Subject: 24-port patch panel for our cabinets

Hello,

We fit out network cabinets for offices and need our own unloaded patch panel: 19 inch, one unit high, for 24 snap-in keystone jacks. We expect to buy 20,000 a year. Cords that leave a panel straight ahead get crushed by the cabinet door. Each half should therefore send its cords towards the nearer side, at least 20 degrees off straight ahead. The panel itself may stand no more than 10 mm in front of the rack posts.

It screws to holes on 465.1 x 31.75 mm centres with M6, 10-32 or 12-24 screws and washers up to 15 mm. The posts are 450 mm apart, and there are units directly above and below, so 44.45 mm is the limit in height. The jacks go in from behind, into openings of 19.2 x 14.9 mm in a 1.5 mm wall. They are up to 17.8 mm wide, and all 24 must fit at once. A plug pushed in with 50 N must not bend anything for good.

The fixed cables behind need support, with a tie point for each. Together they hang about 40 N on it, spread along its length. Our installers must be able to fit and remove this support by hand from behind, with the panel in the rack. Overall depth is 140 mm at most. Everything ships in a carton of 500 x 120 x 40 mm inside.

Many of our jacks are shielded. Every shield must reach one earth point on the panel through 0.1 ohm or less, with a lead to an M6 bonding point on either post.

The cabinets stand indoors and dry. We want no screw or rivet heads on the face between the ears, a mass under 1 kg, and a factory cost of about 14 euros.

Regards,
Purchasing, cabinet systems

The designer's answer:

**What the loads come to**

- Cables: 40 N puts 20 N on each side of the support. Tied 110 mm behind the panel's catch, that is 20 × 110 = 2,200 N·mm to hold on each side.
- Plug: 50 N at mid-panel, between screws 465 mm apart, gives 50 × 465 / 4 = 5,810 N·mm.

**Turning 24 jacks sideways in one unit**

1. *A flat face with sloping seats behind it.* Angling each half of the panel as a shallow V is the alternative. At only 20° it stands 225 × tan 20° = 82 mm forward, against 10 allowed. A sawtooth behind the face adds nothing in front.

2. *Twelve stacked pairs, jacks on their sides.* In a single row at 20°, 17.8 mm jacks need a pitch of 17.8 / cos 20° = 18.9 mm, and 24 of them take 455 mm between posts 450 apart. Upright pairs need 2 × 19.2 mm plus a 3 mm web, 41.4 mm, and the frame has 41.1 mm between its flanges. On their sides, the openings sit at a pitch of 17.9 mm.

3. *A slope of 30°.* Seats are 25.6 mm long and the pockets repeat every 31.6 mm. Along the slope, neighbouring jacks are then 31.6 × cos 30° = 27.4 mm apart, so each clears the next seat. At 45° the pitch grows to at least 36.2 mm. Six pockets would take 217 mm of a 218 mm half, with nothing left for the centre or the fixings.

4. *Seats in two separate holders.* The face wants paint, but shielded jacks need bare metal. The holders are 1.5 mm DC01 steel, the wall a jack's latch expects, with nickel plating. The same holder, turned half round, serves the other bank, so one die makes both.

**A clean face and an ear that does two jobs**

5. *The frame is a 1.5 mm DC01 channel*, 44.1 mm high with 13 mm flanges. At a window the plug's moment gives about 58 MPa. At 750 g for the whole product, steel meets the mass limit, so I don't pay for aluminium.

6. *Fourteen pins, stud welded behind the face.* Screws or rivets through the face would show. The holders go over the pins after painting and the pins are riveted over.

7. *Ears folded under.* The cable support must catch on something between the posts, but a plain ear ends outside them. Each ear steps forward, runs out, folds under into the slotted plate and brings its free end back inside the post, where it turns rearward as a fork. This saves a bracket and its fixing on each side, which serves the cost aim. The front tongue is 16 mm wide and passes between the screws' washers. The slots alone would let the panel slide 3 mm sideways, but the cable support's hooks have only 0.7 mm a side between the posts. So a pin like those in 6, left plain, stands behind each ear's plate and meets the post after 0.3 mm.

**A cable support that packs flat and clicks on**

8. *A bar on two folding arms.* A rigid bracket of this reach is 116 mm deep. Beside the 44 mm panel it needs 160 mm of a 120 mm carton; on top of the panel it needs about 51 mm of 40. Folded, the bar is about 41 mm deep and 31 mm high.

9. *Arm length.* The bar's pivots sit 103 mm behind the face. This leaves 73 mm between holders and bar for jack tails and cable bends. Each further 10 mm would add 200 N·mm at the catch, so I stop at 125.5 mm overall.

10. *Hook, fork and spring.* Screws would need a tool. Instead, a slot in each arm's hook goes over a prong of the fork. The prong's ramp lifts the arm 1.6 mm, and a spring under the frame's upper flange snaps it down into two notches, one in the prong and one in a toe below. A hook held by weight alone would come free whenever a cable pushed it up 1.6 mm. The toe also stops a bar that is upside down.

11. *S355 steel for the arms, 1.5 mm.* The notches act about 15 mm apart, so each takes 2,200 / 15 ≈ 150 N. The strip below the hook's slot is 4 × 1.5 mm and bends over 3.1 mm: 150 × 3.1 / 1.5 mm³ ≈ 310 MPa. With the hook pushed over by the slot's 0.75 mm of room, it is 150 × 3.85 / 1.5 ≈ 385 MPa. DC01 can yield from 140 MPa, S355 from 355, so this strip must still be made taller.

12. *A flanged bar, 2 mm S355.* Between pivots 402 mm apart the cables give 40 × 402 / 8 = 2,010 N·mm. A flat strip, cut by a tie slot, would see about 360 MPa and yield. A front flange 7 mm high brings this down to about 95 MPa. There are 24 T-shaped teeth, one per cable, and 21 tie slots.

13. *Friction pivots.* A shoulder rivet with a wave washer lets each arm swing 90° and stay where it is put. The axes are upright, so the cables' weight cannot fold the arms.

**One earth point for both banks**

14. An M4 self-clinching stud is pressed into the left holder. The right holder reaches it through its riveted pins and the frame, so the pins are capped during painting. The lead is 370 mm long; the farther post's screws are about 245 mm from the stud.

**Making 20,000 a year**

- Frame: progressive die, ears formed from their tips inward; powder coat.
- Holders: progressive die. Each has 36 bends, or 1.44 million a year, too many for a press brake. Pin holes are drilled after forming, so they keep their pitch; then nickel.
- Latch springs: 0.25 mm stainless 301, stamped and folded on a multi-slide.
- Bar and arms: progressive dies, one for each hand of arm; powder coat.
- Pivot rivets: cold headed and plated.
- Bought: weld pins, earth stud, nut, washers, ring lugs and lead.

**Order of assembly**

1. Weld the 14 pins and the two stop pins to the frame, cap the 14 and powder coat.
2. Press the earth stud into one holder.
3. Lay the springs on the end pins, then the holders over all pins; rivet the pins.
4. Fit the lead's ring lug, washer, lock washer and nut.
5. Put nylon washers and arms under the bar, then steel washers, wave washers and rivets from above. Set the rivets under the arms.
6. Try the swing and the latch, fold the arms, gauge the ports, test the earth path and pack.

**Check against the brief**

- Cords to the side, 20° or more: met, 30°.
- In front of the posts, 10 mm: met, about 6.2 mm with paint.
- Rack holes and screws: met, with 12 x 7 mm slots on 465.1 x 31.75 mm centres. Washers of 15 mm leave 16.75 mm for the 16 mm tongue.
- Between posts 450 mm apart: to be tested. The open arms' hooks measure 448.6 mm overall, which leaves only 0.7 mm a side. The ears' stop pins, 449.4 mm over both, let the panel shift by 0.3 mm at most, so 0.7 − 0.3 = 0.4 mm remains. Play in the pivots can use this up. A hook can then be pressed in by hand, as its 3 mm slot has 0.75 mm of room on each side of the 1.5 mm prong, but the play must be measured before release.
- Height 44.45 mm: met, 44.2 mm with paint.
- Openings of 19.2 x 14.9 mm in a 1.5 mm wall: met.
- All 24 jacks at once: met as drawn, but with 0.1 mm between the widest ones, so the die may not let the 17.9 mm pitch fall short by more.
- 50 N plug: missed on the estimate. The reliefs at the ear's fold are the weak place, at an estimated 175 MPa against 140. The frame needs thicker sheet or a stronger steel, such as HC260LA, and then the test.
- A tie point per cable: met, 24 teeth.
- 40 N of cable: missed by the sum in 11, with up to 385 MPa at the hook against 355. Once the strip is taller, to be tested. The ear's DC01 plate beside the fork carries the same moment and has yet to be worked out.
- Fitted and removed by hand: no tool needed. The estimated lift of 9 N per arm, without cables, is to be tested.
- Depth 140 mm: met, 125.5 mm before paint.
- Carton: met, about 483 x 85 x 31 mm side by side.
- Earth path, 0.1 ohm: to be tested, above all from the right holder.
- Earth lead to either post: met, 370 mm of lead for about 245 mm.
- No heads on the face: met.
- Mass under 1 kg: met, 750 g.
- Indoors and dry: met, all steel is painted, plated, blackened or stainless.
- Cost of 14 euros: not costed; parts, dies and assembly must be priced before release. One-piece ears and forks, a shared holder and plain steel serve it.

Weak spots:

- The hook has 2.1 − 1.5 − 0.24 of paint = 0.36 mm of play in its notches. The bar can therefore hang up to 0.36 × 110 / 15 = 2.6 mm low, still inside its unit.
- By the sum above, the hooks start to bend for good at about 46 N spread along the bar, or 23 N on one arm. Pushed over, they do so at about 37 N, less than the 40 N asked, which stays open until the strip is changed.
- An open arm forced past its stop with a full hand's strength will bend. This is open too: the arm and its stop lug need strengthening.
- Bar and arms are painted and not earthed; of the cables they touch only the jackets.

design.py (build123d, millimetres) builds the pieces and their assembly, and ends with product, the parts list, where each made piece names the folder of its shop programs. Its other words: bodies: what moves as one, the first standing still; joins: how the copies of a body hold; joints: a tree, each at 0 in the pose drawn; after: joints that move first; holds_by: the pair that keeps a setting, or hand, or load; loose: taken away before the rest moves; flexible: thin and springy; stops: copies that meet at the end of a range; cables: drawn only; order: each copy with the way it comes from, and how far; show: about six seconds of the product at work; stands: false if it is held, hung or bolted down; mounted: what a wall, door or bench holds; set: formed after fitting; carries: the load of its use; yearly: how many are made in a year; spec: the ratings, loads, sizes and flows of such a product; tools: tool points with their payload.

FILE: design.py
"""19 inch 1U patch panel for 24 keystone jacks, angled left and right, with a folding cable bar."""
from math import cos, dist, radians, sin, tan, tau

from build123d import *


T, THICK = 1.5, 2  # frame, jack holders and arms; bar
SOFT_R, BEND_R, BAR_R = 0.8, 1.2, 1.6  # inside radii: frame and holders; arms; bar
SOFT_BEND, BEND, BAR_BEND, MID_R = SOFT_R + T, BEND_R + T, BAR_R + THICK, SOFT_R + T / 2
RELIEF, RELIEF_IN, RELIEF_R = 1.5, 0.8, 0.7  # width, reach past the bend, radius
CORNER_R = 0.8

# Frame; the panel's origin is the middle of its face, and +y is up in the rack
WIDTH, HEIGHT = 482.6, 44.1
FLANGE, FLANGE_END = 13, 218.3  # the ear's T takes the strip beyond
WINDOWS, WINDOW_PITCH, WINDOW_W, WINDOW_H = 6, 31.6, 24.5, 35
BANK_X = 24

# Ears: each end of the frame steps up into a T, which is folded under into a slotted plate
RACK_X, RACK_Y = 465.1 / 2, 31.75 / 2  # EIA-310 holes
RACK_SLOT = (12, 7)
STEP_X = 217
STEP_Y = HEIGHT / 2 - SOFT_BEND - RELIEF  # the step's foot is slit from the flanges
PLATE_Z = -1  # the plate's back lies on the rack's post
EAR_TOP = PLATE_Z + 2 * SOFT_BEND + T  # the fold is two bends with a flat between
TONGUE_W, SHOULDER_X, SHOULDER_R = 16, 224, 6
PLATE_END, PLATE_R = 219.5, 2

# Jack holder; its origin is the first window's inner edge, on the back of the face
PORT = (19.2, 14.9)  # keystone opening, in the wall of 1.5 that a jack's latch grips; the jack lies on its side
PORT_PITCH = 17.9
SLOPE, SEAT, SEAT_LEAD = 30, 25.6, 0.3
HOLDER_W = 40.6  # lies between the frame's flanges
STRIP_W = HOLDER_W - 2 * SOFT_BEND
CHEEK_FROM, CHEEK_GAP = 5, 0.5  # along the seat, and to the back of the face
INNER_LUG, OUTER_LUG = 17, 11
LUG_STUB, LUG_W = 3.8, 15  # the outer lug narrows to pass the spring

# Pins, stud welded behind the face and riveted over the holders once the frame is coated
POST_D, POST_HOLE, POST_HEAD = 2.5, 2.8, (3.8, 0.9)
POST_X, END_POST_X = -2.75, 190.5  # before each window, and in the outer lug
STOP_PIN = (223.45, 19.4, 3.6)  # behind each ear's plate, left plain: x, y and length as welded; it meets the rack's post before the hooks can

# Cable bar; its origin is on top, midway between the pivots
PIVOT_X, ACCESS_D = 201, 14  # the open arms' hooks pass between the rack's posts, 450 apart
END_R, NOSE_R = 13.5, 9.5  # ends from the pivot, and the corners that the arms swing round
ARM_Y = 14.3  # front flange and folded arm, from the pivot
FRONT_H, FRONT_X = 7, 194
TAPER_X, TAPER_H = 176, 5  # the flange runs out behind the folded arms
END_H, END_Y = 9.5, (-2.5, 16.5)
TEETH, TOOTH_PITCH, TOOTH_W, NECK_W = 24, 17.5, 10, 6
ROOT_Y, NECK_Y, TIP_Y = 10, 13.8, 17.5
TIE_SLOTS, TIE_SLOT, TIE_SLOT_Y, TIE_SLOT_R = 21, (5.5, 16), -0.5, 2
LEAF_X = 7  # the leaf's free edge, past the pivot

# Arm; its origin is on the pivot, under the foot
HEEL, ARM_L = 16, 98.4  # makes the panel 125.5 deep
LOW_H, TALL_H, RAMP_X, RAMP_R = 10, 26, (45, 56.5), 3
TAB_X, TAB_H, TAB_R = (71, 94.5), 5, 2
RIBS = [(49.5, 9.4), (60.5, 20.5)]  # start and height
RIB_END, RIB_W, RIB_H = 90.5, 5, 1.2
HEEL_SLIT = 11.5
HOOK_Z, HOOK_L, HOOK_R = 4.5, 7.5, 1.5
HOOK_SLOT, HOOK_SLOT_AT = (3, 11), (4.3, 14)  # out from the web, and up; a thickness clear of the bend
FOOT_W = 9  # at the tab
STOP_X, STOP_H = (6, 18), 4.5
SWING, AJAR = 90, 2

# Fork: each ear's plate ends in two prongs that point to the rear, one through the hook's slot and one under the hook
FORK_X = PIVOT_X + ARM_Y + T + HOOK_SLOT_AT[0]
FITTED_Y, FITTED_Z = -14.5, -4.5  # underside of a fitted arm's foot, and the front of its hook, behind the end pin
LIFT, NOTCH = 1.6, (2.1, 2.3)  # the hook drops so far into tapered notches, with room for thick strip and four heavy coats
PRONG_L, PRONG_TIP, PRONG_RAMP, PRONG_PLAY = 14.5, (-1.5, 3), 9.5, 0.7
TOE_L, TOE_W, TOE_LEAD, TOE_PLAY = 9.3, 5, 1, 0.3  # the lower prong, which also stops a bar that is upside down

# Latch spring: a hairpin under the frame's upper flange, which presses the arm down into the notches; its origin is on its pin
SPRING_T, SPRING_W, SPRING_R = 0.25, 8, 1.8
SPRING_Y, SPRING_FOLD, SPRING_SLOPE = (-6, 20.25), 16.8, 40  # ends of the base; corner of the fold, and the leg's angle
SPRING_TIP, SPRING_RISE, PRELOAD = 2.2, 20, 1

# Pivot; its origin is on the foot
HEAD_D, HEAD_H = 8.5, 3.5
PIN_D, PIN_HOLE = 5, 5.5  # with room for the powder
TAIL_D, TAIL_HOLE, SET_D, SET_H = 3.5, 3.8, 5.4, 1.4
WASHER = (5.3, 10, 1)  # M5
WAVE, WAVES, WAVE_GAP = (5.3, 11, 0.5), 3, 1.45  # DIN 137 B M5, 2.2 high when free; the powder takes 0.12 of the gap
PIN_L = 2 * WASHER[2] + THICK + WAVE_GAP

# Earth point, on the left holder's inner lug
STUD_X, STUD_D, STUD_L = -11, 4, 10  # self-clinching, M4
EARTH_WASHER, LOCK_WASHER = (4.3, 9, 0.8), (4.1, 7.6, 0.9)
NUT_AF, NUT_H = 7, 3.2
PANEL_RING, RACK_RING = (4.3, 8, 7), (6.4, 11.6, 11)  # M4 and M6: hole, ring, and from the hole to the sleeve
RING_T, BARREL_D, SLEEVE_D, SLEEVE_L = 0.75, 3.3, 4.3, 10
LEAD_D = 2.4  # 16 AWG, 370 long to reach either post
COIL_X, COIL_R, COIL_Z, COIL_PITCH, TURNS = -4, 18, 9, 2.5, 3  # coiled up for packing

# Middle lines of the bent sections
FRAME_LINE = [(side * (HEIGHT - T) / 2, z) for side, z in ((-1, -FLANGE), (-1, -T / 2), (1, -T / 2), (1, -FLANGE))]
HEM_X, PLATE_X = WIDTH / 2 - SOFT_BEND, FORK_X + MID_R
EAR_LINE = [(STEP_X - SOFT_R - RELIEF_IN, -T / 2), (STEP_X + T / 2, -T / 2), (STEP_X + T / 2, EAR_TOP - T / 2), ((WIDTH - T) / 2, EAR_TOP - T / 2),
            ((WIDTH - T) / 2, PLATE_Z + T / 2), (FORK_X, PLATE_Z + T / 2), (FORK_X, FITTED_Z)]
SEAT_END = (SEAT * cos(radians(SLOPE)) - SEAT_LEAD, -T / 2 - SEAT * sin(radians(SLOPE)))
WALL_X = WINDOW_W + T / 2
KINK_Z = SEAT_END[1] + (WALL_X - SEAT_END[0]) / tan(radians(SLOPE))
POCKET = [(-SEAT_LEAD, -T / 2), SEAT_END, (WALL_X, KINK_Z), (WALL_X, -T / 2)]
BANK_L = (WINDOWS - 1) * WINDOW_PITCH + WINDOW_W
POCKETS = [(x + i * WINDOW_PITCH, z) for i in range(WINDOWS) for x, z in POCKET]
HOLDER_LINE = [(-INNER_LUG, -T / 2), *POCKETS[:-1], *[(x, -T / 2 - SPRING_T) for x in (POCKETS[-1][0], BANK_L + OUTER_LUG)]]  # the outer lug lies on the spring
KNEE_Y = FITTED_Y + TALL_H - PRELOAD
KNEE_Z = (SPRING_Y[1] - KNEE_Y) / tan(radians(SPRING_SLOPE)) - SPRING_FOLD
SPRING_LINE = [(SPRING_Y[0], -SPRING_T / 2), (SPRING_Y[1], -SPRING_T / 2), (SPRING_Y[1], -SPRING_FOLD), (KNEE_Y, KNEE_Z),
               (KNEE_Y + SPRING_TIP * sin(radians(SPRING_RISE)), KNEE_Z + SPRING_TIP * cos(radians(SPRING_RISE)))]
FOLD_X = PIVOT_X + END_R - BAR_BEND
END_X, FRONT_Y = PIVOT_X + END_R - THICK / 2, THICK / 2 - ARM_Y
END_LINE = [(FOLD_X - 1, -THICK / 2), (END_X, -THICK / 2), (END_X, THICK / 2 - END_H), (FOLD_X - 1, THICK / 2 - END_H)]
FRONT_LINE = [(0.5 + BAR_BEND - ARM_Y, -THICK / 2), (FRONT_Y, -THICK / 2), (FRONT_Y, -FRONT_H)]

# Outlines of the flat faces, as corners (x, y) or (x, y, radius)
STEP_SLIT = [(STEP_X - SOFT_R - RELIEF_IN, STEP_Y, RELIEF_R), (STEP_X - SOFT_R - RELIEF_IN, STEP_Y + RELIEF, RELIEF_R), (FLANGE_END, STEP_Y + RELIEF)]
EAR_SHOULDER = [(SHOULDER_X, HEIGHT / 2, CORNER_R), (SHOULDER_X, TONGUE_W / 2, SHOULDER_R)]
NECK_TOP, TOE_TOP = FITTED_Y + HOOK_SLOT_AT[1] + HOOK_SLOT[1] / 2, FITTED_Y + HOOK_Z - TOE_PLAY
PRONG_Y, TOE_Y, FORK_Y = NECK_TOP + LIFT + PRONG_PLAY - HOOK_SLOT[1], TOE_TOP + TOE_PLAY + LIFT, TOE_W - TOE_TOP
EAR_PLATE = [(PLATE_X + RELIEF_IN, FORK_Y, RELIEF_R), (PLATE_X + RELIEF_IN, FORK_Y + RELIEF, RELIEF_R), (PLATE_END, FORK_Y + RELIEF, CORNER_R),
             (PLATE_END, HEIGHT / 2, CORNER_R), (WIDTH / 2, HEIGHT / 2, PLATE_R), (WIDTH / 2, TONGUE_W / 2 + RELIEF, CORNER_R),
             (HEM_X - RELIEF_IN, TONGUE_W / 2 + RELIEF, RELIEF_R), (HEM_X - RELIEF_IN, TONGUE_W / 2, RELIEF_R)]
catch = lambda floor, top: [(top, FITTED_Z - NOTCH[1], 0.3), (floor, FITTED_Z - NOTCH[0], 0.2), (floor, FITTED_Z, 0.2)]
FORK = [(-FORK_Y, -TOE_L, TOE_W), (TOE_Y, -TOE_L, TOE_LEAD), *catch(TOE_TOP, TOE_Y),
        (PRONG_Y, FITTED_Z, PRONG_PLAY), (PRONG_Y, -PRONG_RAMP, 2), (PRONG_TIP[0], -PRONG_L, 2), (PRONG_TIP[1], -PRONG_L, 2), (NECK_TOP + LIFT, -PRONG_RAMP, 2),
        *catch(NECK_TOP, NECK_TOP + LIFT), (FORK_Y, FITTED_Z, CORNER_R)]  # up and forward
POSTS = [POST_X + i * WINDOW_PITCH for i in range(WINDOWS)]
SEAT_FLAT = (MID_R * tan(radians(SLOPE / 2)), SEAT - MID_R)  # between the seat's two bends
PORT_X = sum(SEAT_FLAT) / 2
CHEEK_X = (CHEEK_FROM, SEAT_FLAT[1] - RELIEF_IN)
CHEEK = [(x, x * tan(radians(SLOPE)) + (T / 2 - CHEEK_GAP) / cos(radians(SLOPE)), CORNER_R) for x in CHEEK_X]  # along and above the seat
CHEEK += [(SEAT, CHEEK[1][1] - (SEAT - CHEEK_X[1]) / tan(radians(SLOPE)), CORNER_R), (SEAT, MID_R, CORNER_R)]  # closes the corner at the wall
TOOTH = [(NECK_W / 2, ROOT_Y, CORNER_R), (NECK_W / 2, NECK_Y, CORNER_R), (TOOTH_W / 2, NECK_Y, CORNER_R), (TOOTH_W / 2, TIP_Y, CORNER_R)]
BAR_NOSE = [(FRONT_X, BAR_BEND - ARM_Y), (FRONT_X + THICK, BAR_BEND - ARM_Y, 1.5), (FRONT_X + THICK, -END_R, 1), (FOLD_X, -END_R, NOSE_R)]
BAR_STUB = [(FOLD_X - RELIEF, END_Y[1], CORNER_R), (FOLD_X - RELIEF, ROOT_Y, 4)]
LEAF = [(FOLD_X, -END_R, NOSE_R), (PIVOT_X - LEAF_X, -END_R, CORNER_R), (PIVOT_X - LEAF_X, 3, 4), (FOLD_X - 2, END_Y[1], 2)]
OUTSIDE, FOOT_Y, FOOT_END, HOOK_X = -ARM_Y - T, LEAF_X - BEND_R, TAB_X[0] - RELIEF, ARM_L - BEND
FOOT = [(FOOT_END, OUTSIDE + FOOT_W, 2), (STOP_X[1], FOOT_Y), (-HEEL, FOOT_Y, 2)]
WEB_TAB = [(FOOT_END, BEND + RELIEF_IN, RELIEF_R), (TAB_X[0], BEND + RELIEF_IN, RELIEF_R), (TAB_X[0], -TAB_H, TAB_R), (TAB_X[1], -TAB_H, TAB_R),
           (TAB_X[1], HOOK_Z, CORNER_R)]
WEB_BACK = [(RAMP_X[1], TALL_H, RAMP_R), (RAMP_X[0], LOW_H, RAMP_R), (-HEEL, LOW_H, CORNER_R), (-HEEL, BEND + RELIEF, CORNER_R),
            (HEEL_SLIT - HEEL, BEND + RELIEF, RELIEF_R), (HEEL_SLIT - HEEL, BEND, RELIEF_R)]

LEFT_MIDDLE, ON_BASE = (Align.MIN, Align.CENTER), (Align.CENTER, Align.CENTER, Align.MIN)


def bent(line, t=T, radius=BEND_R):
    """Section of a sheet about its middle line."""
    with BuildSketch() as section:
        with BuildLine():
            FilletPolyline(*line, radius=radius + t / 2)
        trace(line_width=t)
    return section.sketch


def outline(corners):
    with BuildSketch() as face:
        Polygon(*[c[:2] for c in corners], align=None)
        for r in sorted({c[2] for c in corners if len(c) == 3}):
            vertices = face.vertices()
            fillet([min(vertices, key=lambda v: dist((v.X, v.Y), c[:2])) for c in corners if c[2:] == (r,)], r)
    return face.sketch


def across_y(half):
    """Corners and their mirror image, as one outline."""
    return [(x, -y, *r) for x, y, *r in half] + half[::-1]


def across_x(half):
    return half + [(-x, y, *r) for x, y, *r in half[::-1]]


def comb():
    """The bar's toothed edge, from right to left."""
    return [(x + ((TEETH - 1) / 2 - i) * TOOTH_PITCH, y, r) for i in range(TEETH) for x, y, r in across_x(TOOTH)]


def make_frame():
    with BuildPart() as ear:
        with BuildSketch(Plane.XZ):  # step, T and fold
            add(bent([*EAR_LINE[:5], (RACK_X, PLATE_Z + T / 2)], T, SOFT_R))
        extrude(amount=HEIGHT / 2, both=True)
        with BuildSketch():  # the T is clear of the rack screws' washers
            add(outline(across_y([(EAR_LINE[0][0], HEIGHT / 2), *EAR_SHOULDER, (WIDTH / 2, TONGUE_W / 2)])))
        extrude(amount=EAR_TOP, both=True, mode=Mode.INTERSECT)
        with BuildSketch(), Locations((STEP_X, 0)):  # the step's foot
            Rectangle(3 * SOFT_BEND, HEIGHT)
            Rectangle(3 * SOFT_BEND, 2 * STEP_Y, mode=Mode.SUBTRACT)
        extrude(amount=EAR_TOP - SOFT_BEND, both=True, mode=Mode.SUBTRACT)
        with BuildSketch(Plane.XY.offset(PLATE_Z)):  # slotted plate
            add(outline(across_y([(PLATE_X, FORK_Y), *EAR_PLATE])))
            with Locations((RACK_X, RACK_Y), (RACK_X, -RACK_Y)):
                SlotOverall(*RACK_SLOT, mode=Mode.SUBTRACT)
        extrude(amount=T, dir=(0, 0, 1))
        with BuildSketch(Plane.XZ):  # fork
            with BuildLine():
                CenterArc((PLATE_X, PLATE_Z - SOFT_R), MID_R, 90, 90)
            trace(line_width=T)
        extrude(amount=FORK_Y, both=True)
        with BuildSketch(Plane.YZ.offset(FORK_X - T / 2)):
            add(outline([(-FORK_Y, PLATE_Z - SOFT_R), *FORK, (FORK_Y, PLATE_Z - SOFT_R)]))
        extrude(amount=T, dir=(1, 0, 0))
    with BuildPart() as frame:
        with BuildSketch(Plane.YZ):
            add(bent(FRAME_LINE, T, SOFT_R))
        extrude(amount=FLANGE_END, both=True)
        fillet(frame.edges().filter_by(Axis.Y).group_by(Axis.Z)[0], CORNER_R)
        with BuildSketch():
            add(outline(across_y([(EAR_LINE[0][0], STEP_Y), *STEP_SLIT])))
            with Locations(*[(BANK_X + i * WINDOW_PITCH, 0) for i in range(WINDOWS)]):
                RectangleRounded(WINDOW_W, WINDOW_H, CORNER_R, align=LEFT_MIDDLE)
            mirror(about=Plane.YZ)
        extrude(amount=T, dir=(0, 0, -1), mode=Mode.SUBTRACT)
        add(ear.part)
        mirror(ear.part, about=Plane.YZ)
    return frame.part


def make_jack_holder():
    seats = [Pos(i * WINDOW_PITCH - SEAT_LEAD, 0, -T / 2) * Rot(0, SLOPE, 0) for i in range(WINDOWS)]
    with BuildPart() as cheeks:  # folded up from both sides of a seat
        with BuildSketch(Plane.YZ.offset(CHEEK_X[0])):
            with BuildLine():
                CenterArc((STRIP_W / 2, MID_R), MID_R, -90, 90)
            trace(line_width=T)
        extrude(amount=CHEEK_X[1] - CHEEK_X[0], dir=(1, 0, 0))
        with BuildSketch(Plane.XZ.offset(-HOLDER_W / 2)):
            add(outline([*CHEEK, (CHEEK_X[0], MID_R)]))
        extrude(amount=T, dir=(0, -1, 0))
        mirror(about=Plane.XZ)
    with BuildPart() as holder:
        with BuildSketch(Plane.XZ):
            add(bent(HOLDER_LINE, T, SOFT_R))
        extrude(amount=STRIP_W / 2, both=True)
        with Locations(*seats):
            add(cheeks.part)
        with BuildSketch(*[Plane(seat) for seat in seats]):
            with Locations((PORT_X, PORT_PITCH / 2), (PORT_X, -PORT_PITCH / 2)):
                Rectangle(*PORT)
        extrude(amount=T, both=True, mode=Mode.SUBTRACT)
        with BuildSketch():
            with Locations((BANK_L + LUG_STUB, 0)):
                Rectangle(OUTER_LUG, STRIP_W, align=LEFT_MIDDLE)
                Rectangle(OUTER_LUG, LUG_W, align=LEFT_MIDDLE, mode=Mode.SUBTRACT)
            with Locations(*[(x, 0) for x in (*POSTS, END_POST_X)]):
                Circle(POST_HOLE / 2)
            with Locations((STUD_X, 0)):
                Circle(STUD_D / 2)
        extrude(amount=-2 * T, mode=Mode.SUBTRACT)
    return holder.part


def make_latch_spring():
    with BuildPart() as spring:
        with BuildSketch(Plane.YZ):
            add(bent(SPRING_LINE, SPRING_T, SPRING_R))
        extrude(amount=SPRING_W / 2, both=True)
        Hole(POST_HOLE / 2)
    return spring.part


def make_weld_pin(grip):
    """As riveted; it stands on the back of the face."""
    with BuildPart() as pin:
        Cylinder(POST_D / 2, grip, align=ON_BASE)
        with Locations((0, 0, grip)):
            Cylinder(POST_HEAD[0] / 2, POST_HEAD[1], align=ON_BASE)
        fillet(pin.edges().sort_by(Axis.Z)[-1], POST_HEAD[1] / 2)
    return pin.part


def make_stop_pin():
    """A weld pin that isn't riveted; it stands on the back of an ear's plate."""
    with BuildPart() as pin:
        Cylinder(POST_D / 2, STOP_PIN[2], align=ON_BASE)
    return pin.part


def make_cable_bar():
    right = [*BAR_NOSE, (FOLD_X, END_Y[1]), *BAR_STUB]
    with BuildPart() as bar:
        with BuildSketch():
            add(outline(right + comb() + across_x(right)[len(right):]))
            with Locations((0, TIE_SLOT_Y)), GridLocations(TOOTH_PITCH, 0, TIE_SLOTS, 1):
                RectangleRounded(*TIE_SLOT, TIE_SLOT_R, mode=Mode.SUBTRACT)
            with Locations((PIVOT_X, 0), (-PIVOT_X, 0)):  # for the riveting tool
                Circle(ACCESS_D / 2, mode=Mode.SUBTRACT)
        extrude(amount=THICK, dir=(0, 0, -1))
        with BuildSketch(Plane.YZ):  # front flange
            add(bent(FRONT_LINE, THICK, BAR_R))
        extrude(amount=FRONT_X, both=True)
        with BuildSketch(Plane.XZ):
            Polygon((TAPER_X, -FRONT_H), (FRONT_X, -FRONT_H), (FRONT_X, -TAPER_H), align=None)
            mirror(about=Plane.YZ)
        extrude(amount=ARM_Y, both=True, mode=Mode.SUBTRACT)
        with BuildSketch(Plane.XZ.offset(-END_Y[0])):  # end flanges, along which the arms' heels lie when open
            add(bent(END_LINE, THICK, BAR_R))
            mirror(about=Plane.YZ)
        extrude(amount=END_Y[1] - END_Y[0], dir=(0, 1, 0))
        with BuildSketch(Plane.XY.offset(-END_H)):  # leaves, folded under for the pivots
            add(outline([*LEAF, (FOLD_X, END_Y[1])]))
            with Locations((PIVOT_X, 0)):
                Circle(PIN_HOLE / 2, mode=Mode.SUBTRACT)
            mirror(about=Plane.YZ)
        extrude(amount=THICK, dir=(0, 0, 1))
    return bar.part

def make_left_arm():
    middle = OUTSIDE + T / 2
    with BuildPart() as arm:
        with BuildSketch(Plane.YZ.offset(-HEEL)):  # foot
            add(bent([(middle, LOW_H), (middle, T / 2), (FOOT_Y, T / 2)]))
        extrude(amount=HEEL + FOOT_END, dir=(1, 0, 0))
        with BuildSketch():
            add(outline([(-HEEL, OUTSIDE), (FOOT_END, OUTSIDE), *FOOT]))
            Circle(TAIL_HOLE / 2, mode=Mode.SUBTRACT)
        extrude(amount=BEND, dir=(0, 0, 1), mode=Mode.INTERSECT)
        with BuildSketch(Plane.YZ.offset(STOP_X[0])):  # this lug meets the bar's leaf when the arm stands square
            add(bent([(0, T / 2), (LEAF_X + T / 2, T / 2), (LEAF_X + T / 2, STOP_H)]))
        extrude(amount=STOP_X[1] - STOP_X[0], dir=(1, 0, 0))
        with BuildSketch(Plane.XZ.offset(ARM_Y)):  # web, with the tab that runs in over the frame's lower flange
            add(outline([(FOOT_END, BEND), *WEB_TAB, (HOOK_X, HOOK_Z), (HOOK_X, TALL_H), *WEB_BACK]))
        extrude(amount=T, dir=(0, -1, 0))
        with BuildSketch(Plane.XY.offset(HOOK_Z)):  # hook, whose slot goes over the fork's prong
            add(bent([(HOOK_X - 1, middle), (ARM_L - T / 2, middle), (ARM_L - T / 2, OUTSIDE - HOOK_L)]))
        extrude(amount=TALL_H - HOOK_Z, dir=(0, 0, 1))
        fillet(arm.edges().filter_by(Axis.X).group_by(Axis.Y)[0], HOOK_R)
        with Locations((ARM_L, OUTSIDE - HOOK_SLOT_AT[0], HOOK_SLOT_AT[1])):
            Box(2 * T, *HOOK_SLOT, mode=Mode.SUBTRACT)
        for side, mode in ((ARM_Y + T, Mode.ADD), (ARM_Y, Mode.SUBTRACT)):  # pressed ribs
            with BuildSketch(Plane.XZ.offset(side)):
                for x, z in RIBS:
                    with Locations(((x + RIB_END) / 2, z)):
                        SlotOverall(RIB_END - x, RIB_W)
            extrude(amount=RIB_H, taper=45, mode=mode)
    return arm.part


def make_right_arm():
    return mirror(make_left_arm(), about=Plane.YZ)

def make_pivot_rivet(tail=None):
    """Shoulder rivet as set; with a tail's length, as headed."""
    end = [(TAIL_D / 2, -tail, 0.3), (0, -tail)] if tail else [(TAIL_D / 2, -T), (SET_D / 2, -T), (SET_D / 2, -T - SET_H, 1), (0, -T - SET_H)]
    with BuildPart() as rivet:
        with BuildSketch(Plane.XZ):
            add(outline([(0, PIN_L + HEAD_H), (HEAD_D / 2, PIN_L + HEAD_H, 1), (HEAD_D / 2, PIN_L, 0.3), (PIN_D / 2, PIN_L, 0.15),
                         (PIN_D / 2, 0), (TAIL_D / 2, 0), *end]))
        revolve(axis=Axis.Z)
    return rivet.part


def make_washer(bore, outside, thickness):
    with BuildPart() as washer:
        Cylinder(outside / 2, thickness, align=ON_BASE)
        Hole(bore / 2)
    return washer.part


def make_wave_washer():
    rise = (WAVE_GAP - WAVE[2]) / 2
    turns = [radians(a) for a in range(0, 360, 10)]
    rims = [Edge.make_spline([(d / 2 * cos(a), d / 2 * sin(a), rise + rise * cos(WAVES * a)) for a in turns], periodic=True) for d in WAVE[:2]]
    with BuildPart() as washer:
        extrude(Face.make_surface_from_curves(*rims), amount=WAVE[2], dir=(0, 0, 1))
    return washer.part


def make_earth_stud():
    with BuildPart() as stud:
        Cylinder(STUD_D / 2, STUD_L, align=ON_BASE)
        chamfer(stud.edges().sort_by(Axis.Z)[-1], 0.45)
    return stud.part


def make_earth_nut():
    with BuildPart() as nut:
        with BuildSketch():
            RegularPolygon(NUT_AF / 2, 6, major_radius=False)
        extrude(amount=NUT_H)
        Hole(STUD_D / 2)
    return nut.part


def make_ring_lug(hole, ring, reach):
    """Crimp terminal; it is one piece with its plastic sleeve"""
    with BuildPart() as lug:
        with BuildSketch():
            Circle(ring / 2)
            Rectangle(reach + 1, BARREL_D - RING_T, align=LEFT_MIDDLE)
            Circle(hole / 2, mode=Mode.SUBTRACT)
        extrude(amount=RING_T)
        with BuildSketch(Plane.YZ.offset(reach)), Locations((0, BARREL_D / 2)):
            Circle(SLEEVE_D / 2)
            Circle(LEAD_D / 2, mode=Mode.SUBTRACT)
        extrude(amount=SLEEVE_L)
    return lug.part


# In use the open arms are pushed straight on from behind, inside the panel's own unit and clear of the rack's posts and screws. The forks' ramps lift them,
# and the springs snap them down into the notches, which hold each hook above and below. To free the bar, lift each arm with 9 N and draw it back.
FACE_Z = T - SEAT_END[1] - MID_R * (cos(radians(SLOPE)) + sin(radians(SLOPE)) - 1) + T / 2
PANEL = Pos(0, 0, FACE_Z)
BANKS = [PANEL * Rot(0, 0, a) * Pos(BANK_X, 0, -T) for a in (180, 0)]
SPRINGS = [PANEL * Pos(side * (BANK_X + END_POST_X), 0, -T) for side in (-1, 1)]
BACK = Rot(180, 0, 0)
BAR = Pos(6.5, 117.5, TAB_H + T + WASHER[2] + END_H)
PIVOTS = [BAR * Pos(side * PIVOT_X, 0, -END_H - WASHER[2]) for side in (-1, 1)]
STUD = BANKS[0] * Pos(STUD_X, 0, 0) * Rot(0, 180, 0)
PANEL_LUG = STUD * Pos(0, 0, T)
RACK_LUG = Pos(COIL_X - COIL_R / 2, -5, (SLEEVE_D - BARREL_D) / 2)

if __name__ == "__main__":
    holder, spring, pin, end_pin = make_jack_holder(), make_latch_spring(), make_weld_pin(T), make_weld_pin(T + SPRING_T)
    stop_pin, rivet, washer, wave = make_stop_pin(), make_pivot_rivet(), make_washer(*WASHER), make_wave_washer()
    assembly = Compound(children=[
        PANEL * make_frame(),  # Frame-1
        *[bank * holder for bank in BANKS],  # Jack holder
        *[place * spring for place in SPRINGS],  # Latch spring
        *[bank * Pos(x, 0, 0) * BACK * pin for bank in BANKS for x in POSTS],  # Weld pin
        *[place * BACK * end_pin for place in SPRINGS],  # End pin
        *[PANEL * Pos(side * STOP_PIN[0], STOP_PIN[1], PLATE_Z) * BACK * stop_pin for side in (-1, 1)],  # Stop pin
        STUD * make_earth_stud(),  # Earth stud-1
        PANEL_LUG * make_ring_lug(*PANEL_RING),  # Panel lug-1
        PANEL_LUG * Pos(0, 0, RING_T) * make_washer(*EARTH_WASHER),  # Earth washer-1
        PANEL_LUG * Pos(0, 0, RING_T + EARTH_WASHER[2]) * make_washer(*LOCK_WASHER),  # Lock washer-1
        PANEL_LUG * Pos(0, 0, RING_T + EARTH_WASHER[2] + LOCK_WASHER[2]) * make_earth_nut(),  # Earth nut-1
        RACK_LUG * make_ring_lug(*RACK_RING),  # Rack lug-1
        BAR * make_cable_bar(),  # Cable bar-1
        PIVOTS[0] * Pos(0, 0, -T) * Rot(0, 0, -AJAR) * make_left_arm(),  # Left arm-1
        PIVOTS[1] * Pos(0, 0, -T) * Rot(0, 0, AJAR) * make_right_arm(),  # Right arm-1
        *[pivot * washer for pivot in PIVOTS],  # Nylon washer
        *[pivot * Pos(0, 0, WASHER[2] + THICK) * washer for pivot in PIVOTS],  # Washer
        *[pivot * Pos(0, 0, 2 * WASHER[2] + THICK) * wave for pivot in PIVOTS],  # Wave washer
        *[pivot * rivet for pivot in PIVOTS],  # Pivot rivet
    ])

MILD = {"material": "steel DC01", "finish": "#303030 paint"}
STRONG = {**MILD, "material": "structural steel S355"}
WELD_PIN = {"bought": "flangeless weld pin 2.5 x 4, steel 4.8, copper plated", "material": "cold-heading steel C10C", "finish": "copper", "grams": 0.14, "set": True}
UP, DOWN = [0, 0, 1], [0, 0, -1]
COIL = [["panel", [COIL_X + COIL_R * cos(a), -COIL_R * sin(a), COIL_Z - COIL_PITCH * a / tau], [-sin(a), -cos(a), 0]]
        for a in (i * tau / 4 for i in range(4 * TURNS + 1))]
sleeve = lambda lug, ring, way: ["panel", (lug * Pos(ring[2] + SLEEVE_L - 1, 0, BARREL_D / 2)).position, [way, 0, 0]]
ARMS = [("left arm", "Left arm-1", 1, DOWN), ("right arm", "Right arm-1", 2, UP)]
PINS = [[f"End pin-{n + 1}", *[f"Weld pin-{n * WINDOWS + i + 1}" for i in range(WINDOWS)]] for n in (0, 1)]
STOP_PINS = ["Stop pin-1", "Stop pin-2"]
product = {
    "name": "Angled keystone patch panel, 19 inch 1U, 24 ports",
    "yearly": 20000,
    "pieces": {
        "Frame": {"folder": "frame", **MILD},
        "Jack holder": {"folder": "jack_holder", "material": "steel DC01", "finish": "nickel"},
        "Latch spring": {"folder": "latch_spring", "material": "stainless spring steel 301", "finish": "stainless steel", "flexible": True},
        "Weld pin": WELD_PIN,
        "End pin": WELD_PIN,
        "Stop pin": {"bought": WELD_PIN["bought"], "material": WELD_PIN["material"], "finish": MILD["finish"], "grams": 0.14},
        "Cable bar": {"folder": "cable_bar", **STRONG},
        "Left arm": {"folder": "left_arm", **STRONG},
        "Right arm": {"folder": "right_arm", **STRONG},
        "Pivot rivet": {"folder": "pivot_rivet", "material": "cold-heading steel C10C", "finish": "black zinc steel", "set": True},
        "Nylon washer": {"bought": "NYLON M5", "finish": "black plastic"},
        "Washer": {"bought": "ISO7089 M5", "finish": "black zinc steel"},
        "Wave washer": {"bought": "wave spring washer DIN137 B 5.3 x 11 x 0.5, for M5", "material": "spring steel", "finish": "blackened steel", "grams": 0.29, "flexible": True},
        "Earth stud": {"bought": "STUD M4x10"},
        "Earth washer": {"bought": "ISO7089 M4"},
        "Lock washer": {"bought": "spring lock washer M4, DIN 127 B, 4.1 x 7.6 x 0.9", "material": "zinc steel", "finish": "zinc steel", "grams": 0.19},
        "Panel lug": {"bought": "crimp ring terminal M4, red, 0.5-1.5 mm2", "material": "copper, tinned", "finish": "tin", "grams": 0.64},
        "Rack lug": {"bought": "crimp ring terminal M6, red, 0.5-1.5 mm2", "material": "copper, tinned", "finish": "tin", "grams": 0.94},
        "Earth nut": {"bought": "ISO4032 M4"},
    },
    "bodies": {
        "panel": [],
        "bar": ["Cable bar-1"],
        **{body: [arm, *[f"{name}-{n}" for name in ("Nylon washer", "Washer", "Wave washer", "Pivot rivet")]] for body, arm, n, _ in ARMS},
    },
    "joins": [
        *[[pin, "Frame-1", "weld"] for pins in [*PINS, STOP_PINS] for pin in pins],  # stud welds, which leave no mark on the face
        *[[pin, f"Jack holder-{n}", "stake"] for n, pins in enumerate(PINS, 1) for pin in pins],
        ["Earth stud-1", "Jack holder-1", "press"],
        *[[f"Pivot rivet-{n}", arm, "stake"] for _, arm, n, _ in ARMS],
    ],
    "joints": [
        {"name": "take", "type": "slide", "on": "panel", "moves": "bar", "at": BAR.position, "axis": UP, "range": [0, 40], "loose": True},
        *[{"name": body, "type": "hinge", "on": "bar", "moves": body, "at": PIVOTS[n - 1].position, "axis": axis, "range": [-AJAR, SWING - AJAR],
           "after": {"take": 40}, "holds_by": [f"Washer-{n}", "Cable bar-1"]} for body, _, n, axis in ARMS],
    ],
    "stops": [{"joint": body, "at": at, "between": [arm, "Cable bar-1"]} for body, arm, _, _ in ARMS for at in (-AJAR, SWING - AJAR)],
    "cables": [{"d": LEAD_D, "finish": "#9bb520 plastic", "through": [sleeve(PANEL_LUG, PANEL_RING, 1), *COIL, sleeve(RACK_LUG, RACK_RING, -1)]}],  # earth lead
    "order": [
        {"put": ["Frame-1"]},
        {"put": PINS[0] + PINS[1] + STOP_PINS, "from": DOWN, "travel": 20},
        # The frame is powder coated here, with caps on all pins but the stops; the holders come plated
        {"put": ["Latch spring-1", "Latch spring-2"], "from": DOWN, "travel": 20},
        {"group": "left holder", "steps": [{"put": ["Jack holder-1"]}, {"put": ["Earth stud-1"], "from": UP, "travel": 15}]},
        *[{"put": [copy], "from": DOWN, "travel": 20} for copy in ("@left holder", "Jack holder-2")],
        *[{"put": [copy], "from": DOWN, "travel": 20} for copy in ("Panel lug-1", "Earth washer-1", "Lock washer-1", "Earth nut-1", "Rack lug-1")],
        {"group": "bar", "steps": [
            {"put": ["Cable bar-1"]},
            {"put": ["Nylon washer-1", "Nylon washer-2"], "from": DOWN, "travel": 10},
            {"put": ["Left arm-1", "Right arm-1"], "from": DOWN, "travel": 35},
            *[{"put": [f"{name}-1", f"{name}-2"], "from": UP, "travel": 30} for name in ("Washer", "Wave washer", "Pivot rivet")]]},
        {"put": ["@bar"], "from": UP, "travel": 40},
    ],
    "show": [{"move": {"take": 40}, "seconds": 1}, {"move": {"left arm": 88, "right arm": 88}, "seconds": 2},
             {"move": {"left arm": 0, "right arm": 0}, "seconds": 2}, {"move": {"take": 0}, "seconds": 1}],
    "stands": False,
    "mounted": ["Frame-1"],
    "carries": [{"on": ["Jack holder-1"], "newtons": 50}],
    "spec": {
        "size": [WIDTH, None, None],
        "grams": 750,
        "mates": [["Frame-1", "rack 19 1U"], ["Jack holder-1", "keystone hole"]],
        "swap": {"pull": UP, "grip": "Frame-1", "tools": True},
    },
}
